**Background**

An integrator equips engine assembly plants and keeps their vehicles running. Its plants need a low, omnidirectional roller-deck AGV that takes an engine pallet from one station's conveyor and hands it to the next. The vehicles work every shift among people, on floors with oil, coolant and chips.

**Goals**

- Carry one pallet of 2,000 kg, and take it on or hand it off at either side.
- Drive lengthwise and sideways, and turn on the spot, at 0.7 m/s or more lengthwise with the load.
- Move the pallet across the deck at 0.15 m/s or more, slower only near its stopping point. A pallet that arrives unslowed must stay aboard.
- Work an 8-hour shift, with charging during pauses.
- Let a dead vehicle be pushed aside, and let a hoist lift the battery out with the drives in place.

**Constraints**

- Pallets are 756 mm wide across the direction of transfer and 1,200 mm long. Station rollers stand 566 mm above the floor.
- A roller lever at each station must be lifted from 430 to 485 mm as the vehicle draws alongside.
- Charging plates in the floor are 8 mm high and supply 48 V. Guidance is by magnetic tape and floor tags.
- At most 2.5 m long, 2.0 m wide and 700 mm high without its load, with at least 25 mm under it.
- Own mass at most 1.6 t, for the plants' 2 t hoists.
- Floor hollows reach 10 mm.
- ISO 3691-4 applies, with people detected on all sides.
- 80 vehicles a year, in the middle price class: uptime counts for more than the lowest price.
- The maker has sheet-metal, welding, machining, painting and electrical shops, and regular suppliers of castings, forgings, gears, springs, mouldings, heat treatment and circuit boards.

# The design

## What the pallet does to the vehicle

The pallet weighs 19.6 kN. The vehicle's own pieces add up to an estimated 1,380 kg, and 200 kg of ballast bring it to 1,580, so 35.1 kN can stand on the floor. Three cases size most of the structure:

- **Crossing the edge.** The pallet's centre passes over the last rollers, 786 mm from the vehicle's middle.
- **Arriving unslowed.** At 0.196 m/s it brings ½ × 2,000 × 0.196² = 38 J, while the rollers still push with up to 0.3 × 19.6 = 5.9 kN.
- **A hollow.** A drive wheel must keep its grip 10 mm lower than the wheels around it.

## Layout choices

| Question | Chosen | Rejected, and why |
|---|---|---|
| Moving in any direction | two steered drive wheels on the centreline, four twin-wheel casters | four mecanum wheels: 35.1 / 4 = 8.8 kN on one small barrel roller at a time, over chips and joints |
| Holding the wheels | drive wheels sprung, casters unsprung | all unsprung: a drive wheel hangs free over a 10 mm hollow |
| Deck | two rows of 12 overhung rollers | full-width rollers: they shut the battery's way out |
| Driving the rollers | one motor and chains | a motor in each roller: 24 motors and their wiring to maintain |
| Holding the pallet | a rising block at each side | roller brakes alone: a pallet on oily rollers slides on |

The casters carry the load, so the deck stays at transfer height whether loaded or empty. The battery stands in the middle bay, with a drive well at each end.

## Grip without lifting the deck

Each drive unit slides ±15 mm on four 30 mm posts. Swinging all the casters round under full load takes an estimated 3 kN. At a friction of 0.6, drive wheels that press down with 7 kN together would grip with 4.2 kN. On oil the friction may halve, and with 2.1 kN a loaded vehicle would stick where it changes direction. So the wheels press down with 3 / 0.3 = 10 kN. Four springs push each unit down with 4 × 30.6 N/mm × 35 mm = 4.28 kN, and with the unit's own weight its 250 mm wheel stands on about 5 kN.

With both drive wheels in 10 mm hollows, the dry grip falls to 4.6 kN, and at the full 15 mm of drop to 3.8 kN. On oil, 10 mm hollows leave only 0.3 × (10 − 2.4) = 2.3 kN, so these must be filled where the vehicles change direction.

The springs take weight off the casters, which keep the vehicle upright. Trailing inward, these stand 628 mm from the middle. The pallet on the end rollers tips with 19.6 × (0.786 − 0.628) = 3.1 kN m. Without ballast, the casters would resist with just (13.5 − 10) × 0.628 = 2.2 kN m. Eight steel plates of 25 kg, screwed down in pairs over the casters, bring the vehicle to 1,580 kg, for (15.5 − 10) × 0.628 = 3.5 kN m. The first vehicle must be weighed, and the plates' size corrected to keep that mass.

With all four casters in 10 mm hollows, the springs push 2.4 kN harder. A pallet on the end rollers then lifts the far casters by about 15 mm before the deck holds, so hollows must be filled at the stations too.

The posts hang from a plate that is bolted into the frame on shims and spherical washers, so that weld distortion doesn't bend it.

## Rollers, chains and the stop

The rollers are 100 mm across, with their tops at 566 mm. Their pitch is nine chain pitches, 142.9 mm, so each loop closes with an even 34 links. Once aboard, a 1,200 mm pallet lies on at least eight rollers in each row. Guide rails 764 mm apart leave it 4 mm a side.

Each roller turns on a fixed axle of tempered 42CrMo4, with a yield of 750 MPa. A 10 mm hollow under a caster can set the deck askew to the station, and one roller then takes half the pallet, 110 mm from the beam. That would bend a 25 mm axle with 706 MPa, which leaves little in hand, and put 8.4 kN on a 6005 bearing at the free end, above its static rating of about 6.6 kN. So the axle is 30 mm thick, for 9,810 × 110 / 2,651 = 407 MPa. Its fatigue life where the beam grips it must still be worked out. It narrows to 25 mm only at the free end, where a 6305 bearing takes 9.8 × 93.5 / 107 = 8.6 kN, of 11.6.

The 6006 bearing at the beam leaves 8 mm of the roller's wall under the teeth and 3.5 mm beside them. One row's share of the chain pull, 4.9 kN, twists the thinner wall with 4,900 × 41 × 31 / 552,000 = 11 MPa.

The stop block stands 34 mm above the tread plate and drops 45 mm. Its polyurethane pads limit the blow to an estimated 27 kN. Each of its two rods then bends at its 25 mm spigot with 13,500 × 37 / 1,534 = 326 MPa, again in 42CrMo4. An S355 tube takes the blow to the bulkheads.

## What each axis needs and has

| Axis | Needs | Motor and reducer | Bearings and structure |
|---|---|---|---|
| Drive wheel | 1.5 kN × 0.125 m = 188 N m | 215 N m, 480 peak; 60 rpm | reducer takes 15 kN radially, against 5 + 1.8 = 6.8 with the springs fully in |
| Steering | about 0.6 × 6.8 kN × 0.04 m = 163 N m | 220 N m, 600 peak; ±95° | crossed roller bearing, 76.8 kN static |
| Deck | 3% rolling drag: 29 N m | 172 N m, 400 peak; 37.5 rpm | 9.8 kN of chain pull at peak, of 12.5 allowed |
| Load stop | about 50 N of weight | 300 N | the rods take the side load |
| Charging shoes | two poles at 51 N | 150 N, 30 mm stroke | guided in the bought unit |

Servos, reducers, casters, tyres, bearings, chains, scanners, safety edges, drives and the 48 V, 200 Ah battery are bought.

## Making 80 a year

This number doesn't repay press tools or patterns, so most pieces start as laser-cut plate or sawn stock.

| Pieces | Material | Process, and what it asks |
|---|---|---|
| Frame plates | S235, 6 to 15 mm | laser, weld; mostly flat shapes, with critical threads cut from a template after welding |
| Post and sprung plates | S235, 20 and 15 mm | laser, then all seats bored in one set-up; never welded |
| Ballast plates | S235, 20 mm | laser |
| Roller beams; stop tubes | S235; S355 box | saw, then seats machined through both walls |
| Rollers | C45 | turn, mill both rows of teeth together, harden |
| Stub axles, stop rods | 42CrMo4 | turn from tempered bar |
| Ring gears | 42CrMo4 | turn, hob |
| Side and nose skins | DC01, 2 mm | laser, fold or roll; powder coat |
| Lids, drip pans | aluminium 5052, 2 mm | laser, fold |
| Tread plate | aluminium 5052, 4 mm | punch, emboss, fold |
| Guide rails, docking cams | aluminium 6061 | mill from bar |

## Cables, people and coolant

The traction motor's cables pass down through the steering bearing. About 0.65 m hangs free, so 95° of steering twists it by 146° a metre. Other cables cross the battery bay beside the battery, not over it. Drip pans lie under the deck's outer slots; the inner ones lie over the battery, which is sealed to IP65. The pans end short of the openings round the stop blocks, so the actuators below must be ordered sealed against coolant and chips.

Two nose scanners look out at 170 mm and two flank scanners at 44 mm, both below the top of a lying 200 mm test piece. Braking at 0.8 m/s² would take 3,580 × 0.8 = 2.9 kN of grip, which an oily floor may not give. So the drives brake at 0.5 m/s², which takes 1.8 kN, of the 2.3 left in oily hollows. After 0.1 s to respond, the vehicle stops from full speed in 0.70 m, inside a scanner field of 1.05 m. The power is cut at rest, or after 1.8 s at the latest. Safety edges and four stop buttons back them up.

## Building and servicing

The frame is welded, tapped and painted first. The drive units rise onto their posts from below. Casters, ballast, floor equipment, the deck motor and the complete roller rails follow, then the control plate, battery, cables and skins.

Two jack screws under each lid lift a drive wheel off the floor, and the vehicle then rolls on its casters. The battery lifts straight out once the tread plate is off, its leads are unplugged and its four screws are out. Rollers are changed on the bench, with their rail taken out as a unit.

## Check against the brief

| Target | Verdict |
|---|---|
| 2,000 kg, either side | to be tested: on a flat floor the worst caster carries about 1,300 kg of 1,500, but a twisted floor can bring it more; an end roller can take half the pallet, with 8.6 kN on a bearing rated at 11.6; tipping depends on the finished weight, and on filled hollows at the stations |
| Pallet 756 × 1,200, at 566 mm | met: 764 mm between rails, 1,456 between stop pads, and 516 + 50 = 566 high on a flat floor; missed in a 10 mm hollow, with 556, until it is filled |
| Lengthwise, sideways, on the spot | steering range met, ±95°; swinging the loaded casters on an oily floor to be tested: 0.3 × 10 = 3 kN of grip against about 3; if they stick, casters that swing more easily are needed |
| 0.7 m/s loaded | met by calculation: 0.79 m/s |
| Transfer at 0.15 m/s | met: 0.196 m/s, and 0.03 before the stop |
| Unslowed pallet stays aboard | to be tested; the pads' force is an estimate |
| 8-hour shift | to be tested: 9.6 kWh allows 1.2 kW on average without charging |
| 48 V plates, 8 mm high | met on a level floor: shoes reach them with 7 mm of spring travel; missed where the plates lie in a 10 mm hollow, until it is filled |
| Tape and floor tags | met: four guide sensors and a tag reader |
| Station lever, 430 to 485 mm | met on a flat floor: flank ramps rise from 429 to 488 mm; missed in a 10 mm hollow, with 488 − 10 = 478, until it is filled to within 3 mm |
| 2.5 × 2.0 m, 700 mm high | met: 2,228 × 1,804 × 625 mm |
| 25 mm underneath | met: 30 mm |
| 1.6 t own mass | to be weighed: an estimated 1,580 kg, 200 of it ballast |
| 10 mm hollows | dry, to be tested: 4.6 kN of grip against about 3; on oil missed, with 2.3 kN, until they are filled where the vehicles change direction; under all four casters at a station missed, until they are filled there |
| Pushing a dead vehicle; battery out | battery met: its 622 mm foot rises between deck tubes 638 mm apart. Pushing met only with a truck or several people: the drive wheels lift by up to 15 mm, but even empty the casters take an estimated 3 × 15.5 / 25.1 = 1.9 kN to swing, ballast included |
| ISO 3691-4 | to be tested: by calculation it stops in 0.70 m, inside a field of 1.05, and sideways from 0.3 m/s in 0.03 + 0.09 = 0.12 m, inside 0.30 |
| Middle price class | not costed: bought units and shop hours must be priced before release |

Some weak spots stay open. Four unsprung casters can't all share the load on a twisted floor: the worst one's load must be worked out, and a stronger caster chosen if it passes 1,500 kg. The steering has no brake: if its gears can't hold the wheels' angle when the supply fails, which is still to be calculated, it needs servos with brakes. A lid can't fold flat while a pallet is aboard, though its friction hinges hold it part-way, with 10 N m against 7.

The plants must still agree to fill the hollows at the stations, at the charging plates and where the vehicles change direction. Nothing in the model that follows makes up for them, and I won't release a vehicle to a plant that hasn't filled them.

design.py (build123d, millimetres) builds the pieces and their assembly, and ends with product, the parts list, where each made piece names the folder of its shop programs. Its other words: bodies: what moves as one, the first standing still; joins: how the copies of a body hold; joints: a tree, each at 0 in the pose drawn; stops: copies that meet at the end of a range; couples: gears, screws, belts and cables; rolls: how it runs on the floor; springs: their two ends; cables: drawn only; order: each copy with the way it comes from, and how far; show: about six seconds of the product at work; along: threaded on before the wire is fixed; carries: the load of its use; yearly: how many are made in a year; spec: the ratings, loads, sizes and flows of such a product; drives: what moves each axis; tools: tool points with their payload. Part 1 of 5:

FILE: design.py
"""Omnidirectional roller-deck AGV for engine pallets of 2 t. x is forward, y runs along the deck, z is up.

The rear half is the front half turned about z. Pieces of one end are drawn for the front."""
import math
from functools import cache

from build123d import *
from build123d.topology.shape_core import SkipClean


# ---------------------------------------------------------------- skin
HALF_W = 850  # half the body's width
CHANNEL = 400  # half the gap between the housings
TOP, CREASE, BELT, SILL = 620, 520, 245, 102  # housing top; foot of the chamfer; foot of the hood; foot of the side panels
NOSE, NOSE_HALF = 1060, 375  # the flat of each nose
CORNER_X, CORNER_R = 870, 40
SKIN, SKIN_R, SEAM = 2, 2, 1.5  # sheet, its inner bend radius, and the gap between two panels
CHAMFER = TOP - CREASE
FACET = math.degrees(math.atan2(NOSE - CORNER_X, HALF_W - NOSE_HALF))  # sweep of the corner facets
CORNER_RUN = CORNER_R * math.tan(math.radians(90 - FACET) / 2)  # from the sharp corner to the start of its radius
SIDE_END = CORNER_X - CORNER_RUN
WALL_TOP = CREASE - 1.5  # the chamfer's edge lies on the walls
HOOD_SEAM_X, HOOD_SEAM_Z, HOOD_LIP = 580, 578, 12
FLAP_Z, DOOR_HALF, NOSE_DOOR_HALF, APRON_SEAM = 386, 355, 322, 785
WINDOW_Z, WINDOW_H, WINDOW_SIDE, WINDOW_FACET, LENS_LAP = 386, 40, 68, 134, 10  # the slot's run on side and facet
APRON_SWEEP, APRON_FLAT = 25, 12  # degrees of bow to each side; flat between the bow and the corner radius
APRON_TOP = BELT - 2
APRON_R = (HALF_W - CORNER_R * (1 - math.sin(math.radians(APRON_SWEEP))) - APRON_FLAT * math.cos(math.radians(APRON_SWEEP))) / math.sin(math.radians(APRON_SWEEP))
APRON_CENTRE = SIDE_END - (APRON_R - CORNER_R) * math.cos(math.radians(APRON_SWEEP)) + APRON_FLAT * math.sin(math.radians(APRON_SWEEP))
RECESS_X, LEDGE_Z, POCKET_HALF, POCKET_Z = 980, 155, 85, 95
RECESS_SCREW = (480, 212)
HINGE_X, HINGE_Y, HINGE_L, HINGE_D = 605, 258, 84, 10
HINGE_STUDS = [(20, -28), (20, 28)]
LID_LOCK_Y, LID_BUTTON_Y, SLOPE_MID = 245, 38, 73  # the last is measured up the chamfer from the crease
STOP_BUTTON, RESET_BUTTON = (100, 71), (34, 76)  # along the facet from the corner, and up the chamfer
BUTTON_HOLE = 22.3  # IEC 60947-5-1
CONSOLE_X, CONSOLE_HALF, CONSOLE_FOOT = 790, 190, 540  # the rear lid's sunk console
CONSOLE_DISPLAY = 115  # down its slope
CONSOLE_FITTINGS = [(150, -CONSOLE_DISPLAY), (-150, -CONSOLE_DISPLAY), (150, -60)]  # sounder, pendant socket and key switch
DISPLAY, DISPLAY_CUT, DISPLAY_SCREWS, DISPLAY_Z = (225, 155), (192, 138), (208, 138), 208
FLAP_LOCK, DOOR_LOCK, NOSE_LOCK = (422, 483), (220, 213), (236, 367)
LOCK_GRIP, LOCK_REACH, LOCK_EDGE = 10, 36, 24  # panel and plate; tongue; from the lock's middle to the edge that it catches
FLAP_SCREWS = [(561, 562), (563, 400), (340, 425), (380, 425)]
DOOR_SCREWS = [(341, 373), (341, 115)]
QUARTER_SCREWS = [(369, 373), (564, 373), (771, 216), (771, 115)]
HOOD_SCREWS, HOOD_NOSE_SCREWS = [(594, 596), (596, 269)], [(344, 503), (344, 268)]
NOSE_DOOR_SCREWS, APRON_SCREWS = [(308, 472), (308, 266)], [(799, 216), (799, 122)]
CAM_L, CAM_H, CAM_TIP, CAM_T, CAM_R, CAM_Z, CAM_STAND = 375, 88, 22, 30, 110, 407, 5  # docking cam
CAM_SCREWS, CAM_COUNTERBORE = [(x, z) for x in (-13, 13) for z in (440, 460)], (11, 9)
BUMPER_Z, SIDE_BUMPER_L, END_BUMPER = 79, 630, (415, 840)
NOSE_EDGE, SIDE_EDGE = 49, 56  # depth of the safety edges; those at the sides stand 17 ahead of the docking cams
SIDE_BUMPER_SCREWS, END_BUMPER_SCREWS, END_BUMPER_LEAD = (-220, 220), (-150, 150), 812
NOSE_BUMPER_SCREWS = (-22, -9, 9, 22)  # degrees along the bow
PLATE_AT, PLATE_SIZE = (144, 211), (54, 64)  # rating plate

# ---------------------------------------------------------------- frame
FLOOR_Z, FLOOR_T = 50, 6
FLOOR_TOP = FLOOR_Z + FLOOR_T
SIDE_T, WALL_T, HEAVY_T = 8, 10, 15
SIDE_PLATE_T, SHIM_T = 6, 2  # the side panels stand on shims, whose thickness takes up the scatter of the weldments
FRAME_W = HALF_W - SKIN - SHIM_T
INNER_W = FRAME_W - SIDE_PLATE_T  # inside of the side plates
BAY_X, WELL_Y, WELL_X = 305, 345, 940  # insides of the bulkheads, well walls and end plates
BULK_X, WELL_OUT, END_X = BAY_X + WALL_T, WELL_Y + WALL_T, WELL_X + WALL_T  # and their outsides
BRIDGE_Z = 431
BRIDGE_TOP = BRIDGE_Z + HEAVY_T
SOFFIT_X, SOFFIT_TOP = 745, BELT + FLOOR_T
DECK_TUBE, STOP_TUBE, HOOD_TUBE = (60, 40, 5), (100, 60, 8), (30, 30, 3)
HOOD_TUBE_X = 550
CABLE_HOLE, CABLE_Y, ISOLATOR_WAY_Y, CABLE_Z = 60, 410, 490, 320
BAY_WAY_HALF, BAY_WAY_Z, BAY_WAY_R = 295, 360, 15
LUG_AT, LUG_HOLE, LUG_R, LUG_H = (800, 300), 26, 30, 40  # lifting lugs under the lids, for 2 t shackles
NOSE_CABLE_WAY = (976, 250, 330)  # x of the notch's end; its sides
CASTER_X, CASTER_Y, CASTER_H, CASTER_BOLTS, CASTER_D, CASTER_TRAIL = 580, 688, 230, (105, 140), 150, 60  # as far out as they can swivel inside the side plates
CASTER_W, CASTER_TRACK = 50, 70  # twin wheels, which roll round as the caster swivels
BALLAST, BALLAST_AT, BALLAST_SCREWS = (400, 400, 20), (530, 600), [(360, 770), (700, 430)]  # one of the two plates over each caster

# ---------------------------------------------------------------- deck
DECK_Z, TREAD_T, TREAD_R, TREAD_HALF, TREAD_LIP = 558, 4, 5, 377, 24
DECK_UNDER = DECK_Z - TREAD_T
TREAD_PITCH, TREAD_BAR, TREAD_SLOT = 50, (34, 4, 1.5), (54, 14)
SLOT_X, SLOT_Y = 212, (220, 570)
TREAD_SLOTS = [(i * SLOT_X, j * y) for i in (-1, 1) for j in (-1, 1) for y in SLOT_Y]
TREAD_SCREW_X = 250
CHAIN_PITCH, CHAIN_ROLLER, CHAIN_INNER, CHAIN_WIDE, CHAIN_H = 15.875, 10.16, 9.65, 19.6, 14.7  # ISO 606 10B-1
SIMPLEX, DUPLEX = (0,), (-8.3, 8.3)  # the rows of 10B-1 and 10B-2
TEETH, TOOTH_W, TIP_D, SEAT_R = 16, 9, 88, 5.2
CHAIN_R = CHAIN_PITCH / 2 / math.sin(math.pi / TEETH)
ROLLER_SPAN, MOTOR_SPAN = 9, 10  # chain pitches between two shafts
ROLLERS, ROLLER_PITCH, ROLLER_D, ROLLER_Z = 12, ROLLER_SPAN * CHAIN_PITCH, 100, 516
ROLLER_Y = [(k - (ROLLERS - 1) / 2) * ROLLER_PITCH for k in range(ROLLERS)]
ROLLER_X, ROLLER_TREAD, ROLLER_L, ROLLER_HUB = 322, 72, 130, 62
ROW_X = (415, 442)  # the two rows of chain loops, with room for their connecting links
BEARING, END_BEARING = (30, 55, 13), (25, 62, 17)  # 6006 at the beam, 6305 at the free end
BEARING_X = (328, 437)
AXLE_SEATS = (30, 18)  # in the beam's inner and outer wall
BEAM_X, BEAM, BEAM_HALF = 460, (50, 120, 6), 835
GUARD_X, GUARD_DROP = 397, 55  # the chain guard's face, behind the guide rails
ANGLE, ANGLE_X = (90, 30, 8), GUARD_X + SKIN
BEAM_TOP = ROLLER_Z + BEAM[1] / 2
FOOT_Y, FOOT_BOLTS = 305, (534, 574)
RAIL, RAIL_Z, RAIL_COUNTERBORE = (15, 30), 589, (15, 9)
RAIL_LONG, RAIL_SHORT = (1, 567, (20, 195, 370, 545)), (569, 846, (592, 710, 828))  # from, to, screws
RAIL_LEAD, RAIL_END_COUNTERBORE = (50, 8), 12  # the taper that leads a pallet in from 12 aside, and its screw's seat
LIGHT_Y, LIGHT_SCREWS = 824, (418, 436)  # light beam at each deck end
SHAFT_D, SHAFT_HALF, DRIVE_ROW_X = 35, 422, 344  # cross shaft
SHAFT_Y, SHAFT_Z = ROLLER_Y[-1] - ROLLER_PITCH * math.cos(math.radians(45)), ROLLER_Z - ROLLER_PITCH * math.sin(math.radians(45))
DRIVE_SLANT, UNIT_SLANT = 22.5, 75  # the motor's chain; the shaft bearings' bolts, which keep clear of the rollers
MOTOR_Y, MOTOR_Z = (shaft - run for shaft, run in zip((SHAFT_Y, SHAFT_Z), polar(MOTOR_SPAN * CHAIN_PITCH, DRIVE_SLANT)))
MOTOR_PLATE, MOTOR_PLATE_BOLTS, UNIT_BOLTS = (160, 220), (100, 190), 130
STOP_Y, STOP_Z, STOP_SIZE, STOP_WEB, STOP_EAR, STOP_DROP = 776, 542, (180, 46, 50), 36, 36, 45
STOP_PAD, STOP_R = 20, 18  # the buffer on each ear; the blend of the block's back
# A pallet that hasn't slowed brings 39 J while the rollers push with 6 kN. It presses 2 x 36 x 26 mm of the buffers in by 4 to 6, with up to 27 kN.
STOP_BLOW = 27000  # N
STOP_ROD_X, STOP_ROD_D, STOP_ROD_L, STOP_SPIGOT, STOP_PIN = 60, 35, 150, (25, 30), 10
GUIDE_FLANGE, GUIDE_SEATS, GUIDE_L, GUIDE_BUSH = (58, 3), (52, 50), 100, (STOP_ROD_D, 39, 30)  # the seats lie in the tube's upper and lower wall
GUIDE_TOP = STOP_Z - STOP_DROP - 3  # the actuator ends its stroke before the block lands
STOP_TUBE_Y, STOP_TUBE_TOP = INNER_W - 8 - STOP_TUBE[0] / 2, GUIDE_TOP - GUIDE_FLANGE[1]  # with room to weld all round its ends
ACTUATOR_Z, ACTUATOR_T, ACTUATOR_HOLE = 316, 8, 40
ACTUATOR_SCREWS = [(40, ACTUATOR_Z), (65, ACTUATOR_Z)]
PAN_Y, PAN_Z, PAN_SIDE, PAN_RIM = (385, 722), 497, 42, 20  # drip pan over each side bay
PAN_SCREWS = [(y, PAN_Z + 28) for y in (430, 680)]

# ---------------------------------------------------------------- steered drive unit
DRIVE_X, WHEEL_D, WHEEL_W, HUB_D = 640, 250, 80, 170
AXLE_Z = WHEEL_D / 2
HUB_WEB, HUB_PCD, HUB_PILOT = (15, 30), 62, 40  # the web's faces, from the wheel's middle
CHEEK_Y, CHEEK_T, CHEEK_HALF, CHEEK_BORE, CHEEK_BOLTS = 75, 20, 100, 100, (160, 70)
CARRIER_Z, CARRIER_D, GUSSET_X = 260, 260, 45
FACING = 1  # what is milled off a seat after welding
GEAR_Z, GEAR_H, GEAR_FLOOR, GEAR_BORE = CARRIER_Z + HEAVY_T - FACING, 30, 8, 160
MODULE, RING_TEETH, PINION_TEETH, BACKLASH, PINION_W, PINION_HUB = 2.5, 100, 20, 0.15, 26, (40, 14)
PINION_R = MODULE * (RING_TEETH + PINION_TEETH) / 2
SLEW, SLEW_PCD = (90, 210, 25), (112, 187)  # bolted crossed roller bearing
SLEW_Z = GEAR_Z + GEAR_FLOOR
SPRUNG_Z, SPRUNG = SLEW_Z + SLEW[2] + 4, (310, 480)
SPRUNG_TOP = SPRUNG_Z + HEAVY_T
PINION_Z = GEAR_Z + GEAR_H - PINION_W
POSTS, POST_D, TRAVEL = [(x, y) for x in (-100, 100) for y in (-200, 200)], 30, 15
POST_PLATE, POST_PLATE_T, POST_PLATE_R, POST_PLATE_BOLTS = (290, 490), 20, 30, (230, 270)
SEAT_BAR, SEAT_NOSE, SEAT_POCKET = (90, 50, 20), 20, (25, 7)  # each of the four seats under it; from the bolt to the free end; the washers' pocket
SEAT_SHIM, BALL_WASHER = 1, (13, 24, 8, 17)  # DIN 6319 C on D, for M12: bore, outside, height of the pair, radius of the ball
POST_PLATE_Z = BRIDGE_Z - SEAT_POCKET[1] + SEAT_SHIM + BALL_WASHER[2]
POST_PLATE_TOP = POST_PLATE_Z + POST_PLATE_T
POST_FLANGE, POST_PCD, POST_HOLE, POST_SEAT, POST_SINK = (70, 10), 52, 34, 72, 8  # the flanges are sunk to pass under the roller beam
POST_Z = POST_PLATE_TOP - POST_SINK
BUSH_D, BUSH_SEAT, BUSH_FLANGE, BUSH_NUT, BUSH_PITCH = 45, (47, 10), (66, 6), (62, 12), 1.5
LINER, WIPER = (34, 15), (37, 4)  # outside and length of a PTFE-lined ISO 3547 bush, and of a wiper
# Four springs of 30.6 N/mm press with 4.3 kN, so that each wheel stands on 5 kN; both grip with 6 kN dry and 3 on oil, against 3.4 of rated pull.
# The empty vehicle, 1580 kg with its ballast, keeps 5.5 kN on its casters. Trailing inward they hold 3.5 kN m, against the 3.1 of a whole pallet on the end rollers.
SPRING_D, SPRING_WIRE, SPRING_COILS, SPRING_FREE = 62, 7.5, 6.5, 136
SPRING_L = POST_PLATE_Z - SPRUNG_TOP - BUSH_FLANGE[1]
# Turned from under the lid, the jack screws draw the unit up, let it down, or lift a braked wheel off the floor. With the springs slack they still reach right through the sprung plate.
JACKS, JACK_L = [(0, -222), (0, 222)], 180
FLAG, FLAG_W, STEER_RANGE, STEER_STOP = 45, 24, 95, (25, 48)  # the last is a stop pin's diameter and length
LIMITS = [FLAG + way * (STEER_RANGE + 7) for way in (1, -1)]
STEER_ENDS = [FLAG + way * (STEER_RANGE + 10 + math.degrees(math.asin((FLAG_W + STEER_STOP[0]) / 2 / PINION_R))) for way in (1, -1)]
ENCODER_PILOT, ENCODER_PCD = 60, 85
WHEEL_CABLES, WHEEL_CABLE_Z = ((13, 0), (7, 16)), 245  # diameter and x of each; their height under the carrier plate
CLAMP_Y, CLAMP_H = 108, 28
CLAMP_SCREWS = [(-12, CLAMP_Y), (27, CLAMP_Y)]
BRIDGE_CLAMP = (920, -176)  # where the same cables are held on the frame
# Servos: flange, length, pilot, bolt circle, bolt, shaft, shaft length
TRACTION_SERVO, STEER_SERVO, DECK_SERVO = (130, 180, 110, 145, 8, 22, 50), (60, 120, 50, 70, 5, 14, 30), (80, 170, 70, 90, 6, 19, 35)
# Planetary reducers: flange, body, length, pilot, bolt circle, bolt, shaft, shaft length, key (width, height, length, depth in the shaft)
STEER_REDUCER, DECK_REDUCER = (90, 80, 115, 80, 100, 6, 20, 48, (6, 6, 32, 3.5)), (140, 130, 190, 100, 165, 10, 40, 65, (12, 8, 56, 5))
WHEEL_REDUCER_BACK = 25  # from its mounting face to the motor's

# ---------------------------------------------------------------- electrics
BATTERY, BATTERY_BOLTS, TRAY_T = (520, 560, 320), (400, 592), 3
DUCT_X = 282  # the cables that cross the battery's bay run between it and the bulkheads
PANEL_Y, PANEL, PANEL_T, BUFFER_H, PANEL_BUFFERS = -558, (560, 340), 6, 20, (520, 300)
PANEL_TOP = FLOOR_TOP + BUFFER_H + PANEL_T
# On the control plate: x, y, turn; length, width, height, sockets in a row, their diameter, the rows
UNITS = {"Main fuse": (-200, 108, 90, 80, 36, 40, 3, 20, (0,)), "Contactor": (-120, 108, 90, 80, 60, 70, 3, 20, (0,)),
         "Precharge resistor": (15, 108, 90, 50, 18, 16, 2, 8, (0,)), "Bus block": (145, 108, 0, 180, 60, 40, 6, 24, (0,)),
         "Converter": (-165, -4, 0, 150, 100, 45, 4, 16, (0,)), "Deck drive": (192, -4, 0, 130, 100, 50, 4, 24, (0,)),
         "Vehicle controller": (-140, -108, 0, 196, 90, 60, 7, 16, (-15, 15)), "Safety controller": (75, -108, 0, 160, 90, 75, 6, 20, (-18, 18)), "Radio": (205, -108, 90, 70, 60, 30, 2, 16, (0,))}
CONTACTOR_PITCH, EAR, SOCKET_H = 85, 8, 8
ISOLATOR, ISOLATOR_AT, ISOLATOR_GLANDS = (70, 70, 60), (680, -300), [(-18, 30), (18, 30)]  # under the front lid
RELAY_PLUGS = {"supply": (-64, 0), "vehicle": (-28, -38), "safety": (15, -38), "right stop": (8, 38), "left stop": (51, 38), "collector": (50, -38)}
RELAY_BOARD, RELAY_BOARD_AT, RELAY_BOARD_HOLES, STANDOFF_H = (160, 100), (16, -4), (150, 90), 12
# On each end plate: y; then as above, with the rows out from the wall
WHEEL_DRIVE, IO_MODULE, NOSE_UNIT_Z = (-124, 210, 110, 60, 6, 28, (30,)), (118, 208, 80, 84, 8, 16, (14, 42, 70)), 325
SCANNER_Z, SCANNER_BOLTS, SCANNER_LEAD = 128, 128, (16, 52)  # the lead's hole, and how far out it lies
SENSOR_CUT, SENSOR_PLATE, SENSOR_T, SENSOR_BOLTS, SENSOR_SCREWS = (190, 44), (230, 50), 3, 210, 120
SIDE_SENSOR_Y, NOSE_SENSOR_X, READER_AT, CHARGER_AT = 770, 1005, (-150, 570), (-110, 450)
CHARGER, CHARGER_BOLTS, CHARGER_SHOES = (200, 120), (224, 90), [(0, -30), (0, 30)]
CHARGER_SINK, SHOE_H = 14, 11  # its underside, below the floor's top; a shoe
FLOOR_CONTACT_H, POLE_SQUEEZE = 8, 7  # the floor plate, which lies between the wheels' tracks; how far it presses the poles in, of their 12
CHARGER_DROP = FLOOR_TOP - CHARGER_SINK - SHOE_H - FLOOR_CONTACT_H + POLE_SQUEEZE
FLANK_SCANNER, FLANK_BEAM = (80, 49), 81  # its body's width and height; from its base to its beam
FLANK_SCANNER_AT, FLANK_SCAN_Z = (170, 796), 44  # it hangs head down through the floor, outboard of the guide sensor, and scans under the side plate and its edges
FLANK_SCANNER_SCREWS, FLANK_BRACKET_T, FLANK_HOLE = [(-16, 25), (16, 25)], 3, 66
LAMP_BOARD, LAMP_HOLES, LAMP_AT, LINK_AT = (110, 36), 32, (128, 34), (786, 755)  # lamp: along the facet, and in from it
BRACKET_W, BRACKET_FOOT, BRACKET_SCREWS = 52, 45, [(-14, 30), (14, 30)]
LAMP_PLUG, BOARD_T = (44, 0), 1.6

# ---------------------------------------------------------------- fasteners
CLEAR = {3: 3.4, 4: 4.5, 5: 5.5, 6: 6.6, 8: 9, 10: 11, 12: 13.5, 16: 17}
PITCH = {3: 0.5, 4: 0.7, 5: 0.8, 6: 1, 8: 1.25, 10: 1.5, 12: 1.75, 14: 2, 16: 2}
CAP_HEAD = {3: 5.5, 4: 7, 5: 8.5, 6: 10, 8: 13, 10: 16, 12: 18}
HEX_KEY = {3: 2.5, 4: 3, 5: 4, 6: 5, 8: 6, 10: 8, 12: 10}
DOWEL_HOLE = 7.98  # grips an 8 mm pin
NUT, HEX_HEAD = {4: (7, 3.2), 12: (18, 10.8), 14: (21, 12.8), 16: (24, 14.8)}, {12: 7.5, 14: 8.8}
SKIN_HOLE = 6.5  # under an M5 button head: the panels can be set on the welded frame
UP = (Align.CENTER, Align.CENTER, Align.MIN)
DOWN = (Align.CENTER, Align.CENTER, Align.MAX)


# ================================================================ sketches and features
def ring_of(pcd, count, start=0):
    return [polar(pcd / 2, start + k * 360 / count) for k in range(count)]


def corners(size, at=(0, 0)):
    return [(at[0] + i * size[0] / 2, at[1] + j * size[1] / 2) for i in (-1, 1) for j in (-1, 1)]


def paired(points):
    """The points and their mirror images in x."""
    return [(way * x, y) for way in (1, -1) for x, y in points]


def outline(points, plane=Plane.XY):
    """A closed sketch through corners (x, y), or (x, y, radius) where one is rounded."""
    with BuildSketch(plane, mode=Mode.PRIVATE) as sketch:
        with BuildLine():
            Polyline([p[:2] for p in points], close=True)
        make_face()
        for p in points:
            if len(p) > 2:
                fillet(sketch.vertices().sort_by_distance((*p[:2], 0))[0], p[2])
    return sketch.sketch


def symmetric(half):
    """The corners of the right half, followed by those of the left."""
    return half + [(-p[0], *p[1:]) for p in reversed(half)]


def turn(*half_section):
    """Revolves corners (radius, z) about z."""
    revolve(outline(half_section, Plane.XZ), Axis.Z)


def holes(d, points):
    """Holes in the sketch that is being drawn. A tapped hole is drawn at its thread's size."""
    with Locations(*points):
        Circle(d / 2, mode=Mode.SUBTRACT)


def window(x0, x1, y0, y1, r=20):
    with Locations(((x0 + x1) / 2, (y0 + y1) / 2)):
        RectangleRounded(abs(x1 - x0), abs(y1 - y0), r, mode=Mode.SUBTRACT)


def block(x, y, z, mode=Mode.ADD):
    with Locations((sum(x) / 2, sum(y) / 2, sum(z) / 2)):
        Box(abs(x[1] - x[0]), abs(y[1] - y[0]), abs(z[1] - z[0]), mode=mode)


def rod(d, z0, z1, points=((0, 0),), mode=Mode.ADD):
    with Locations(*[(x, y, (z0 + z1) / 2) for x, y in points]):
        Cylinder(d / 2, abs(z1 - z0), mode=mode)


def bore(d, z0, z1, points=((0, 0),)):
    rod(d, z0, z1, points, Mode.SUBTRACT)


def fold(sheet, a, b, angle, t=SKIN, r=SKIN_R):
    """A bend along the edge a-b of the sheet that lies on that plane, with the metal on the edge's right; a positive angle folds up.
    Gives the plane of the leg: x along the edge from a, y away from the bend."""
    start, end = sheet.from_local_coords(a), sheet.from_local_coords(b)
    edge = Plane(start, x_dir=end - start, z_dir=sheet.z_dir)
    length = (end - start).length
    axis = Axis(start + edge.z_dir * (t + r if angle > 0 else -r), edge.x_dir * math.copysign(1, angle))
    revolve(outline([(0, 0), (length, 0), (length, t), (0, t)], Plane(start, x_dir=edge.x_dir, z_dir=-edge.y_dir)), axis, abs(angle))
    swing = Axis((0, 0, 0), axis.direction)
    return Plane(axis.position + (start - axis.position).rotate(swing, abs(angle)), x_dir=edge.x_dir, z_dir=edge.z_dir.rotate(swing, abs(angle)))


def flange(sheet, a, b, angle, length, t=SKIN, r=SKIN_R):
    """A bend and a plain leg of that flat length."""
    leg, width = fold(sheet, a, b, angle, t, r), math.dist(a, b)
    extrude(outline([(0, 0), (width, 0), (width, length), (0, length)], leg), t, dir=leg.z_dir)
    return leg


def setback(angle, outer=SKIN + SKIN_R):
    return outer * math.tan(math.radians(angle) / 2)


def seen_on(plane, point):
    p = plane.to_local_coords(Vector(point))
    return (p.X, p.Y)


def on_facet(along, inward, z):
    """A point of the right front corner: along its facet from the sharp corner, and in from the facet's face."""
    return Vector(CORNER_X, -HALF_W, z) + Vector(-inward, along).rotate(Axis.Z, -FACET)


def gear_outline(teeth):
    """Involute teeth of 20 degrees; a tooth points along x."""
    pitch = MODULE * teeth / 2
    base, tip, root = pitch * math.cos(math.radians(20)), pitch + MODULE, pitch - 1.25 * MODULE
    involute = lambda r: math.tan(a := math.acos(min(base / r, 1))) - a
    half = lambda r: math.degrees((math.pi * MODULE / 2 - BACKLASH) / 2 / pitch + involute(pitch) - involute(r))
    foot = max(base, root)
    with BuildSketch(mode=Mode.PRIVATE) as sketch:
        with BuildLine():
            for k in range(teeth):
                at = k * 360 / teeth
                for way in (-1, 1):
                    ThreePointArc(*[polar(r, at + way * half(r)) for r in (foot, (foot + tip) / 2, tip)])
                    if foot > root:
                        Line(polar(root, at + way * half(foot)), polar(foot, at + way * half(foot)))
                RadiusArc(polar(tip, at - half(tip)), polar(tip, at + half(tip)), -tip)
                RadiusArc(polar(root, at + half(foot)), polar(root, at + 360 / teeth - half(foot)), -root)
        make_face()
    return sketch.sketch


TOOTH_FLANK = 24  # degrees from the middle of a gap


def tooth_gaps():
    """The gaps of a 10B sprocket, one of them on x: a round seat and straight flanks."""
    x, y = polar(SEAT_R, 90 + TOOTH_FLANK)
    run = polar(7, TOOTH_FLANK)
    with BuildSketch(mode=Mode.PRIVATE) as gap:
        with BuildLine():
            ThreePointArc((x, y), (-SEAT_R, 0), (x, -y))
            Polyline((x, -y), (x + run[0], -y - run[1]), (x + run[0], y + run[1]), (x, y))
        make_face()
    with BuildSketch(mode=Mode.PRIVATE) as gaps:
        with PolarLocations(CHAIN_R, TEETH):
            add(gap.sketch)
    return gaps.sketch


def tooth_row(z, hub):
    """Corners of the half section of a row of teeth about z."""
    return [(hub / 2, z - TOOTH_W / 2), (TIP_D / 2 - 1, z - TOOTH_W / 2), (TIP_D / 2, z - TOOTH_W / 2 + 1), (TIP_D / 2, z + TOOTH_W / 2 - 1), (TIP_D / 2 - 1, z + TOOTH_W / 2), (hub / 2, z + TOOTH_W / 2)]


# ================================================================ welded frame
FLANK_SEAT = (FLANK_SCANNER_AT[0], FLANK_SCANNER[0] / 2 - FLANK_SCANNER_AT[1])  # where the right flank scanner's back meets its bracket


@cache
def make_floor():
    with BuildPart() as floor:
        with BuildSketch():
            Rectangle(2 * BULK_X, 2 * INNER_W)
            for x, y in ((0, -SIDE_SENSOR_Y), (0, SIDE_SENSOR_Y), READER_AT):
                with Locations((x, y)):
                    RectangleRounded(*SENSOR_CUT, 6, mode=Mode.SUBTRACT)
                holes(5, [(x - SENSOR_BOLTS / 2, y), (x + SENSOR_BOLTS / 2, y)])
            with Locations(CHARGER_AT):
                RectangleRounded(CHARGER[0] + 2, CHARGER[1] + 2, 6, mode=Mode.SUBTRACT)
            holes(6, corners(CHARGER_BOLTS, CHARGER_AT) + corners(PANEL_BUFFERS, (0, PANEL_Y)) + corners(BATTERY_BOLTS))
            for way in (-1, 1):
                holes(FLANK_HOLE, [(way * FLANK_SCANNER_AT[0], -way * FLANK_SCANNER_AT[1])])
                holes(6, [(way * (FLANK_SEAT[0] + x), way * (FLANK_SEAT[1] + y)) for x, y in BRACKET_SCREWS])
        extrude(amount=FLOOR_T)
    return floor.part


CABLE_WAYS = [(-CABLE_Y, CABLE_Z), (-ISOLATOR_WAY_Y, CABLE_Z)]


@cache
def make_bulkhead():
    with BuildPart() as bulkhead:
        with BuildSketch():
            with Locations((0, FLOOR_TOP)):
                Rectangle(2 * INNER_W, DECK_UNDER - FLOOR_TOP, align=(Align.CENTER, Align.MIN))
            window(-260, -40, 140, 350, 40)
            window(40, 260, 140, 350, 40)
            holes(CABLE_HOLE, CABLE_WAYS)
            holes(5, paired(PAN_SCREWS))
            holes(SHAFT_D + 20, [(SHAFT_Y, SHAFT_Z)])
            holes(16, [(SHAFT_Y + y, SHAFT_Z + z) for y, z in ring_of(UNIT_BOLTS, 2, UNIT_SLANT)])
            holes(TIP_D + 12, [(MOTOR_Y, MOTOR_Z)])
            holes(10, corners(MOTOR_PLATE_BOLTS, (MOTOR_Y, MOTOR_Z)))
        extrude(amount=WALL_T)
    return bulkhead.part


@cache
def make_bay_wall():
    with BuildPart() as wall:
        with BuildSketch():
            with Locations((0, FLOOR_TOP)):
                Rectangle(2 * BAY_X, DECK_UNDER - DECK_TUBE[1] - FLOOR_TOP, align=(Align.CENTER, Align.MIN))
            window(-BAY_WAY_HALF, BAY_WAY_HALF, BAY_WAY_Z, BAY_WAY_Z + 110, BAY_WAY_R)  # cable way
            window(-200, 200, 130, 270, 40)
        extrude(amount=SIDE_T)
    return wall.part


def box_section(section, half):
    """Lies along x, with a vent hole in its top or, if it is turned over, its underside."""
    wide, high, wall = section
    with BuildSketch(Plane.YZ) as walls:
        RectangleRounded(wide, high, 2 * wall)
        RectangleRounded(wide - 2 * wall, high - 2 * wall, wall, mode=Mode.SUBTRACT)
    extrude(walls.sketch, half, both=True)
    bore(7, 0, high)


@cache
def make_deck_tube():
    with BuildPart() as tube:
        box_section(DECK_TUBE, BAY_X)
        bore(5, 0, DECK_TUBE[1], paired([(TREAD_SCREW_X, 0)]))
    return tube.part


STOP_TUBE_HOLES = [(x, STOP_TUBE_Y - STOP_Y) for x in (0, -STOP_ROD_X, STOP_ROD_X)]  # the actuator's, then the guides'


@cache
def make_stop_tube():
    """Holds a load stop's guides in both its walls, and takes the pallet's blow to the bulkheads. It is welded at its ends only, far from the bored seats."""
    with BuildPart() as tube:
        box_section(STOP_TUBE, BAY_X)
        bore(ACTUATOR_HOLE, -STOP_TUBE[1], STOP_TUBE[1], STOP_TUBE_HOLES[:1])
        bore(GUIDE_SEATS[0], 0, STOP_TUBE[1], STOP_TUBE_HOLES[1:])
        bore(GUIDE_SEATS[1], -STOP_TUBE[1], 0, STOP_TUBE_HOLES[1:])
    return tube.part


@cache
def make_lifting_lug():
    with BuildPart() as lug:
        with BuildSketch():
            Rectangle(2 * LUG_R, LUG_H, align=(Align.CENTER, Align.MIN))
            with Locations((0, LUG_H)):
                Circle(LUG_R)
            holes(LUG_HOLE, [(0, LUG_H)])
        extrude(amount=HEAVY_T)
    return lug.part


@cache
def make_hood_tube():
    """Carries the hood's top along the lid's hinges."""
    with BuildPart() as tube:
        box_section(HOOD_TUBE, INNER_W - 2)
    return tube.part


@cache
def make_side_plate():
    lock_x, lock_z = FLAP_LOCK
    sill, swing = DOOR_LOCK[1] - LOCK_EDGE, LOCK_REACH + 5  # an open tongue passes through its window
    with BuildPart() as plate:
        with BuildSketch():
            add(outline(symmetric([(END_BUMPER[1], FLOOR_Z), (END_BUMPER[1], BELT), (SOFFIT_X, BELT), (SOFFIT_X, 300), (640, 400), (640, TOP - 8, 10), (CHANNEL + 6, TOP - 8), (CHANNEL + 6, DECK_UNDER)])))
            add(outline(symmetric([(135, 122, 10), (135, sill, 10), (DOOR_LOCK[0] + swing, sill, 10), (DOOR_LOCK[0] + swing, 300, 10)])), mode=Mode.SUBTRACT)  # behind the door
            for way in (-1, 1):
                window(way * 140, way * 285, 440, 505)
                window(way * (lock_x - swing), way * (lock_x + swing), lock_z - LOCK_EDGE, lock_z + 40, 8)
                window(way * 420, way * 720, 125, 215, 30)  # a hand's way to the caster
            holes(5, paired(FLAP_SCREWS + DOOR_SCREWS + QUARTER_SCREWS + HOOD_SCREWS + APRON_SCREWS))
            holes(6, CAM_SCREWS + ACTUATOR_SCREWS)
            holes(CLEAR[5], [(x, BUMPER_Z) for x in SIDE_BUMPER_SCREWS] + paired([(sum(END_BUMPER) / 2 + x, BUMPER_Z) for x in END_BUMPER_SCREWS]))
            holes(12, [(0, BUMPER_Z)] + paired([(END_BUMPER_LEAD, BUMPER_Z)]))  # leads of the safety edges
        extrude(amount=SIDE_PLATE_T)
    return plate.part


@cache
def make_well_wall():
    with BuildPart() as wall:
        with BuildSketch():
            add(outline([(BULK_X, FLOOR_Z), (WELL_X, FLOOR_Z), (WELL_X, BRIDGE_Z), (BULK_X, BRIDGE_Z)]))
            window(420, 860, 295, 385, 30)
            window(420, 740, 105, 205, 40)
        extrude(amount=WALL_T)
    return wall.part


@cache
def make_end_plate():
    with BuildPart() as plate:
        with BuildSketch():
            add(outline(symmetric([(WELL_OUT, FLOOR_Z), (WELL_OUT, BRIDGE_Z)])))
            holes(6, paired([(SCANNER_BOLTS / 2, SCANNER_Z)]))
            for y, length, *_ in (WHEEL_DRIVE, IO_MODULE):
                holes(5, [(y + way * (length / 2 + EAR), NOSE_UNIT_Z) for way in (-1, 1)])
        extrude(amount=WALL_T)
    return plate.part


BRIDGE_SCREWS = ([(BRIDGE_CLAMP[0] - DRIVE_X, BRIDGE_CLAMP[1] + x) for x, _ in CLAMP_SCREWS]
                 + [(ISOLATOR_AT[0] - DRIVE_X + way * (ISOLATOR[0] / 2 + EAR), ISOLATOR_AT[1]) for way in (-1, 1)])


@cache
def make_bridge():
    """The roof of a drive well; its origin lies on the steering axis. The post plate lies in its opening with 1.5 to spare all round."""
    with BuildPart() as bridge:
        with BuildSketch():
            add(outline([(x - DRIVE_X, y) for x, y in ((BULK_X, -WELL_OUT), (END_X, -WELL_OUT), (END_X, WELL_OUT), (BULK_X, WELL_OUT))]))
            RectangleRounded(POST_PLATE[0] + 3, POST_PLATE[1] + 3, POST_PLATE_R, mode=Mode.SUBTRACT)
            window(0, 250, -100, 100)  # the limit switches' cables
            holes(5, BRIDGE_SCREWS)
            holes(12, [(x - DRIVE_X, way * FOOT_Y) for x in FOOT_BOLTS for way in (-1, 1)])
        extrude(amount=HEAVY_T)
    return bridge.part


@cache
def make_plate_seat():
    """Welded under the bridge, it reaches into the opening. Its pocket holds a shim and a pair of spherical washers, which take up the weldment's scatter in height and tilt."""
    long, wide, thick = SEAT_BAR
    with BuildPart() as seat:
        block((-SEAT_NOSE, long - SEAT_NOSE), (-wide / 2, wide / 2), (-thick, 0))
        bore(SEAT_POCKET[0], -SEAT_POCKET[1], 0)
        bore(12, -thick, 0)
    return seat.part


@cache
def make_caster_plate():
    with BuildPart() as plate:
        with BuildSketch():
            add(outline([(BULK_X, WELL_OUT), (SOFFIT_X, WELL_OUT), (SOFFIT_X, INNER_W), (BULK_X, INNER_W)]))
            holes(12, corners(CASTER_BOLTS, (CASTER_X, CASTER_Y)) + BALLAST_SCREWS)
        extrude(amount=HEAVY_T)
    return plate.part


@cache
def make_ballast_plate():
    """Two lie on each caster plate, and keep weight on the casters against the drive units' springs."""
    with BuildPart() as ballast:
        with BuildSketch():
            with Locations(BALLAST_AT):
                RectangleRounded(*BALLAST[:2], 10)
            holes(CLEAR[12], BALLAST_SCREWS)
            holes(CLEAR[16], corners(CASTER_BOLTS, (CASTER_X, CASTER_Y)))  # room over the ends of the caster's screws
        extrude(amount=BALLAST[2])
    return ballast.part


def lamp_seat(side):
    """Where the foot of a corner's lamp bracket stands; its -y faces the window. side: -1 right, 1 left."""
    p = on_facet(*LAMP_AT, SOFFIT_TOP)
    return Location((p.X, -side * p.Y, p.Z), (0, 0, 90 + side * FACET))


LINK_SEAT, ANTENNA_SEAT = Pos(LINK_AT[0], -LINK_AT[1], SOFFIT_TOP), Location((*LINK_AT, SOFFIT_TOP), (0, 0, 180))


@cache
def make_soffit():
    """The floor of a hood, round the drive well."""
    inset, nose = SKIN + 3, NOSE - SKIN - 0.5  # the hood drops over it with 3 to spare
    tip = nose, HALF_W - (nose - facet_to_side(inset, -HALF_W)) / math.tan(math.radians(FACET))
    corner = CORNER_X - inset * math.tan(math.radians(90 - FACET) / 2), HALF_W - inset
    half = [(END_X, WELL_OUT), (SOFFIT_X, WELL_OUT), (SOFFIT_X, corner[1]), (*corner, CORNER_R - inset), tip]
    with BuildPart() as soffit:
        with BuildSketch():
            add(outline(half + [(p[0], -p[1], *p[2:]) for p in reversed(half)]))
            holes(6, [tuple((seat * Pos(*p)).position)[:2] for seat in (lamp_seat(-1), lamp_seat(1), LINK_SEAT, ANTENNA_SEAT) for p in BRACKET_SCREWS])
            for way in (-1, 1):
                window(WELL_X, NOSE_CABLE_WAY[0], way * NOSE_CABLE_WAY[1], way * NOSE_CABLE_WAY[2], 8)
        extrude(amount=FLOOR_T)
    return soffit.part


@cache
def make_bumper_plate():
    """Backs the foot of the apron."""
    r, back = APRON_R - SKIN - 0.3, 790
    x, y = polar(r, APRON_SWEEP)
    with BuildPart() as plate:
        with BuildSketch():
            with BuildLine():
                half = [(END_X, WELL_OUT), (back, WELL_OUT), (back, INNER_W), (SIDE_END, INNER_W), (APRON_CENTRE + x, y)]
                Polyline([(u, -v) for u, v in reversed(half)] + half)
                RadiusArc((APRON_CENTRE + x, y), (APRON_CENTRE + x, -y), r)
            make_face()
            with Locations((NOSE_SENSOR_X, 0)):
                RectangleRounded(*SENSOR_CUT, 6, rotation=90, mode=Mode.SUBTRACT)
            holes(5, [(NOSE_SENSOR_X, way * SENSOR_BOLTS / 2) for way in (-1, 1)])
        extrude(amount=FLOOR_T)
    return plate.part


@cache
def make_nose_frame():
    """Carries the nose door; its two leaning tabs bear the lid and catch its locks."""
    half, r = NOSE_HALF - 13, 10
    back = setback(45, r + SIDE_T)
    knee = CREASE - setback(45, SKIN) - back
    catch = NOSE_LOCK[1] + LOCK_EDGE
    with BuildPart() as frame:
        with BuildSketch():
            add(outline(symmetric([(half, SOFFIT_TOP), (half, knee), (CONSOLE_HALF + 15, knee), (CONSOLE_HALF + 15, knee - 10)])))
            add(outline(symmetric([(275, 285, 10), (275, catch, 10), (200, catch, 10), (200, 465, 10)])), mode=Mode.SUBTRACT)
            holes(5, paired(NOSE_DOOR_SCREWS + HOOD_NOSE_SCREWS))
        extrude(amount=SIDE_T)
        for a, b in ((-half, -CONSOLE_HALF - 15), (CONSOLE_HALF + 15, half)):
            flange(Plane.XY, (a, knee), (b, knee), -45, SLOPE_MID - setback(45, SKIN) - LOCK_EDGE - back, SIDE_T, r)
    return frame.part


@cache
def make_apron_tab():
    with BuildPart() as tab:
        with BuildSketch():
            add(outline([(-20, BELT - RECESS_SCREW[1]), (-20, -15, 5), (20, -15, 5), (20, BELT - RECESS_SCREW[1])]))
            holes(5, [(0, 0)])
        extrude(amount=SIDE_T)
    return tab.part


# ================================================================ skin
SIDE_FACE = Plane.XZ.offset(HALF_W - SKIN)  # inside of the right side's skin
ROOF = Plane.XY.offset(TOP - SKIN)
SLOPE = Plane((NOSE, 0, CREASE), x_dir=(0, 1, 0), z_dir=(1, 0, 1))  # outside of the lid's chamfer, y up the slope
FACET_SLOPE = Plane(on_facet(0, 0, CREASE), x_dir=Vector(0, 1).rotate(Axis.Z, -FACET), z_dir=Vector(1, 0, 1).rotate(Axis.Z, -FACET))
LID_HALF = NOSE_HALF - CHAMFER * math.tan(math.radians(FACET) / 2)  # at the top of the mitre


def hinge_notches():
    with Locations((HINGE_X, -HINGE_Y), (HINGE_X, HINGE_Y)):
        Rectangle(HINGE_D + 2, HINGE_L + 2, mode=Mode.SUBTRACT)
        holes(4, paired(HINGE_STUDS))  # flush clinch studs


def facet_to_side(inward, y):
    """x where the line that lies so far inside the right facet crosses y."""
    return CORNER_X + (y + HALF_W) * math.tan(math.radians(FACET)) - inward / math.cos(math.radians(FACET))


@cache
def make_hood_top():
    edge, gap = CHAMFER + setback(45), LID_HALF + SEAM
    a, b = (facet_to_side(edge, -gap), -gap), (facet_to_side(edge, 1.2 - HALF_W), 1.2 - HALF_W)
    lip, hinge = CHANNEL + SKIN + SKIN_R, HINGE_X - SEAM / 2
    sag = CORNER_R * (1 - math.cos(math.radians(90 - FACET) / 2))
    round_corner = [on_facet(CORNER_RUN - CORNER_R * math.sin(math.radians(turned)), inward, CREASE + inward)
                    for turned, inward in ((90 - FACET, CORNER_R * (1 - math.sin(math.radians(FACET)))), (45 - FACET / 2, sag), (0, 0))]
    with BuildPart() as top:
        with BuildSketch(ROOF):
            add(outline([(lip, 0), (lip, -HALF_W), (b[0] - 0.5, -HALF_W), b, a, (hinge, -gap), (hinge, 0)]))
            hinge_notches()
        extrude(amount=SKIN)
        leg = fold(ROOF, a, b, -45)
        side, middle, front = [seen_on(leg, p) for p in round_corner]
        with BuildSketch(leg):
            with BuildLine():
                Polyline(front, seen_on(leg, (NOSE - 0.4, -NOSE_HALF - 1, CREASE)), (0, 0), (math.dist(a, b), 0), side)
                ThreePointArc(side, middle, front)
            make_face()
            holes(BUTTON_HOLE, [seen_on(leg, FACET_SLOPE.from_local_coords(p)) for p in (STOP_BUTTON, RESET_BUTTON)])
        extrude(amount=SKIN)
        mirror(about=Plane.XZ)
        flange(ROOF, (lip, SKIN + 0.5 - HALF_W), (lip, HALF_W - SKIN - 0.5), -90, HOOD_LIP - SKIN - SKIN_R)
    return top.part


@cache
def make_right_corner_cover():
    """Side wall, round corner, facet and a strip of the nose in one blank; the lamp's slot runs through the corner."""
    bend, low, high = 90 - FACET, WINDOW_Z - WINDOW_H / 2, WINDOW_Z + WINDOW_H / 2
    under_chamfer = lambda turned: WALL_TOP + 0.93 * CORNER_R * (1 - math.cos(math.radians(turned)))
    shoulder = under_chamfer(bend)
    facet = math.hypot(NOSE - CORNER_X, HALF_W - NOSE_HALF) - CORNER_RUN - setback(FACET)
    with BuildPart() as cover:
        with BuildSketch(SIDE_FACE):
            add(outline([(HOOD_SEAM_X, BELT), (SIDE_END, BELT), (SIDE_END, shoulder), (facet_to_side(CHAMFER + SKIN, -HALF_W), TOP - SKIN), (CHANNEL, TOP - SKIN), (CHANNEL, HOOD_SEAM_Z), (HOOD_SEAM_X, HOOD_SEAM_Z)]))
            with Locations((SIDE_END, WINDOW_Z)):
                SlotOverall(2 * WINDOW_SIDE, WINDOW_H, mode=Mode.SUBTRACT)
            holes(SKIN_HOLE, HOOD_SCREWS)
        extrude(amount=SKIN)
        fold(SIDE_FACE, (SIDE_END, low), (SIDE_END, BELT), -bend, r=CORNER_R - SKIN)
        leg = fold(SIDE_FACE, (SIDE_END, shoulder + 3), (SIDE_END, high), -bend, r=CORNER_R - SKIN)
        steps = [bend * k / 6 for k in range(7)]
        loft([outline([(CORNER_R - 4, under_chamfer(bend - s)), (CORNER_R + 2, under_chamfer(bend - s)), (CORNER_R + 2, TOP), (CORNER_R - 4, TOP)],
                      Plane((SIDE_END, CORNER_R - HALF_W, 0), x_dir=polar(1, s - 90), z_dir=polar(1, s - 180))) for s in steps], mode=Mode.SUBTRACT)
        top, foot = shoulder + 3 - WALL_TOP, shoulder + 3 - BELT
        with BuildSketch(leg):
            add(outline([(top, 0), (foot, 0), (foot, facet), (top, facet)]))
            with Locations((shoulder + 3 - WINDOW_Z, 0)):
                SlotOverall(2 * WINDOW_FACET, WINDOW_H, rotation=90, mode=Mode.SUBTRACT)
        extrude(amount=SKIN)
        strip = flange(leg, (top, facet), (foot, facet), -FACET, NOSE_HALF - NOSE_DOOR_HALF - SEAM / 2 - setback(FACET))
        with Locations(strip):
            bore(SKIN_HOLE, -1, SKIN + 1, [seen_on(strip, (NOSE, -y, z)) for y, z in HOOD_NOSE_SCREWS])
    return cover.part


@cache
def make_left_corner_cover():
    with BuildPart() as cover:
        add(make_right_corner_cover())
        mirror(about=Plane.XZ, mode=Mode.REPLACE)
    return cover.part


@cache
def make_corner_window():
    """Tinted pane that is glued behind a corner's slot; turned over, it fits the other corner."""
    high = WINDOW_H / 2 + LENS_LAP
    with BuildPart() as pane:
        with BuildSketch():
            add(outline([(0, -high), (0, high), (-WINDOW_SIDE - LENS_LAP, high, 8), (-WINDOW_SIDE - LENS_LAP, -high, 8)]))
        extrude(amount=SKIN)
        flange(Plane.XY, (0, high), (0, -high), FACET - 90, WINDOW_FACET + LENS_LAP, r=CORNER_R - 2 * SKIN)
    return pane.part

def lid_sheet(notched):
    """Top and chamfer of a service lid."""
    edge, half = NOSE - CHAMFER - setback(45), LID_HALF - SEAM / 2
    fall = CHAMFER * math.sqrt(2) - setback(45)
    with BuildSketch(ROOF) as top:
        add(outline([(HINGE_X + SEAM / 2, -half), (edge, -half), (edge, half), (HINGE_X + SEAM / 2, half)]))
        hinge_notches()
        if notched:
            window(CONSOLE_X, NOSE, -CONSOLE_HALF, CONSOLE_HALF, 3)
    extrude(top.sketch, SKIN)
    if notched:
        fold(ROOF, (edge, -CONSOLE_HALF), (edge, -half), -45)
    leg = fold(ROOF, (edge, half), (edge, CONSOLE_HALF if notched else -half), -45)
    flare = NOSE_HALF - LID_HALF
    with BuildSketch(leg) as slope:
        add(outline([(0, 0), (2 * half, 0), (2 * half + flare, fall), (-flare, fall)]))
        holes(BUTTON_HOLE, [seen_on(leg, SLOPE.from_local_coords(p)) for p in paired([(LID_LOCK_Y, SLOPE_MID)] + [(LID_BUTTON_Y, SLOPE_MID)] * (not notched))])
        if notched:
            window(half - CONSOLE_HALF, half + CONSOLE_HALF, -10, fall - (CONSOLE_FOOT + 1.5 - CREASE) * math.sqrt(2), 3)
    extrude(slope.sketch, SKIN)


@cache
def make_front_lid():
    with BuildPart() as lid:
        lid_sheet(False)
    return lid.part


@cache
def make_rear_lid():
    with BuildPart() as lid:
        lid_sheet(True)
    return lid.part


CONSOLE_HEAD, CONSOLE_TOE = (CONSOLE_X - 4, TOP - SKIN), (NOSE - (CONSOLE_FOOT - CREASE) - SKIN * math.sqrt(2), CONSOLE_FOOT)
CONSOLE = Plane((CONSOLE_HEAD[0], 0, CONSOLE_HEAD[1]), x_dir=(0, 1, 0), z_dir=(CONSOLE_HEAD[1] - CONSOLE_TOE[1], 0, CONSOLE_TOE[0] - CONSOLE_HEAD[0]))  # its top face, y up the slope


def display_cut(x, y):
    with Locations((x, y)):
        RectangleRounded(*DISPLAY_CUT, 2, mode=Mode.SUBTRACT)
    holes(CLEAR[4], corners(DISPLAY_SCREWS, (x, y)))


@cache
def make_console():
    with BuildPart() as console:
        with BuildSketch():
            Rectangle(2 * (CONSOLE_HALF + 2 * SKIN), math.dist(CONSOLE_HEAD, CONSOLE_TOE), align=(Align.CENTER, Align.MAX))
            display_cut(0, -CONSOLE_DISPLAY)
            holes(BUTTON_HOLE, CONSOLE_FITTINGS)
        extrude(amount=-SKIN)
    return console.part


@cache
def make_console_cheek():
    (x0, z0), (x1, z1) = CONSOLE_HEAD, CONSOLE_TOE
    with BuildPart() as cheek:
        extrude(outline([(x0 + 8, z0), (x0 + 8, z0 + 8 * (z1 - z0) / (x1 - x0)), (x1, z1), (x1 - (z0 - z1), z0, SKIN_R)]), SKIN, dir=(0, 0, 1))
    return cheek.part


@cache
def make_nose_door():
    with BuildPart() as door:
        with BuildSketch():
            add(outline(symmetric([(NOSE_DOOR_HALF - SEAM / 2, BELT), (NOSE_DOOR_HALF - SEAM / 2, WALL_TOP - 0.5)])))
            holes(SKIN_HOLE, paired(NOSE_DOOR_SCREWS))
            holes(BUTTON_HOLE, paired([NOSE_LOCK]))
        extrude(amount=SKIN)
    return door.part


@cache
def make_side_flap():
    """The upper panel of a side. It ends under the tread plate's lip, and so comes off alone."""
    right, top, lip = HOOD_SEAM_X - SEAM, HOOD_SEAM_Z - SEAM, TREAD_HALF + SEAM
    with BuildPart() as flap:
        with BuildSketch():
            add(outline(symmetric([(right, FLAP_Z + SEAM / 2), (right, top), (CHANNEL, top), (CHANNEL, DECK_UNDER - 3), (lip, DECK_UNDER - 3), (lip, DECK_Z - TREAD_LIP - SEAM)])))
            holes(SKIN_HOLE, paired(FLAP_SCREWS))
            holes(CLEAR[6], CAM_SCREWS)
            holes(BUTTON_HOLE, paired([FLAP_LOCK]))
        extrude(amount=SKIN)
    return flap.part


@cache
def make_side_door():
    with BuildPart() as door:
        with BuildSketch():
            add(outline(symmetric([(DOOR_HALF - SEAM / 2, SILL), (DOOR_HALF - SEAM / 2, FLAP_Z - SEAM / 2)])))
            holes(SKIN_HOLE, paired(DOOR_SCREWS))
            holes(BUTTON_HOLE, paired([DOOR_LOCK]))
            display_cut(0, DISPLAY_Z)
        extrude(amount=SKIN)
    return door.part


@cache
def make_quarter_panel():
    left, top, step, right = DOOR_HALF + SEAM / 2, FLAP_Z - SEAM / 2, HOOD_SEAM_X - SEAM, APRON_SEAM - SEAM
    with BuildPart() as panel:
        with BuildSketch():
            add(outline([(left, SILL), (right, SILL), (right, APRON_TOP), (step, APRON_TOP), (step, top), (left, top)]))
            holes(SKIN_HOLE, QUARTER_SCREWS)
        extrude(amount=SKIN)
    return panel.part


def on_bow(angle, z, out=0):
    """A place on the apron's outside; its z points outward."""
    return Plane(Vector(APRON_CENTRE, 0, z) + Vector(polar(APRON_R + out, angle)), x_dir=(0, 0, 1), z_dir=polar(1, angle)).location


def bow_y(x, inset):
    return math.sqrt((APRON_R - inset) ** 2 - (x - APRON_CENTRE) ** 2)


@cache
def make_apron():
    recess = math.degrees(math.acos((RECESS_X - APRON_CENTRE) / (APRON_R - SKIN)))
    high = APRON_TOP - FLOOR_Z
    with BuildPart() as apron:
        with BuildSketch(SIDE_FACE):
            add(outline([(APRON_SEAM, SILL), (END_BUMPER[1] + 1, SILL), (END_BUMPER[1] + 1, FLOOR_Z), (SIDE_END, FLOOR_Z), (SIDE_END, APRON_TOP), (APRON_SEAM, APRON_TOP)]))
            holes(SKIN_HOLE, APRON_SCREWS)
        extrude(amount=SKIN)
        leg = flange(SIDE_FACE, (SIDE_END, APRON_TOP), (SIDE_END, FLOOR_Z), APRON_SWEEP - 90, APRON_FLAT, r=CORNER_R - SKIN)
        mirror(about=Plane.XZ)
        fold(leg, (0, APRON_FLAT), (high, APRON_FLAT), -2 * APRON_SWEEP, r=APRON_R - SKIN)
        notch = outline([(APRON_R - 5, LEDGE_Z), (APRON_R + 5, LEDGE_Z), (APRON_R + 5, BELT), (APRON_R - 5, BELT)], Plane((APRON_CENTRE, 0, 0), x_dir=polar(1, -recess), z_dir=polar(1, -recess - 90)))
        revolve(notch, Axis((APRON_CENTRE, 0, 0), (0, 0, 1)), 2 * recess, mode=Mode.SUBTRACT)
        with Locations(*[on_bow(a, BUMPER_Z) for a in NOSE_BUMPER_SCREWS]):
            Cylinder(CLEAR[5] / 2, 10, mode=Mode.SUBTRACT)
        with Locations(on_bow(NOSE_BUMPER_SCREWS[1] + 2, BUMPER_Z)):
            Cylinder(6, 10, mode=Mode.SUBTRACT)  # the safety edge's lead
    return apron.part
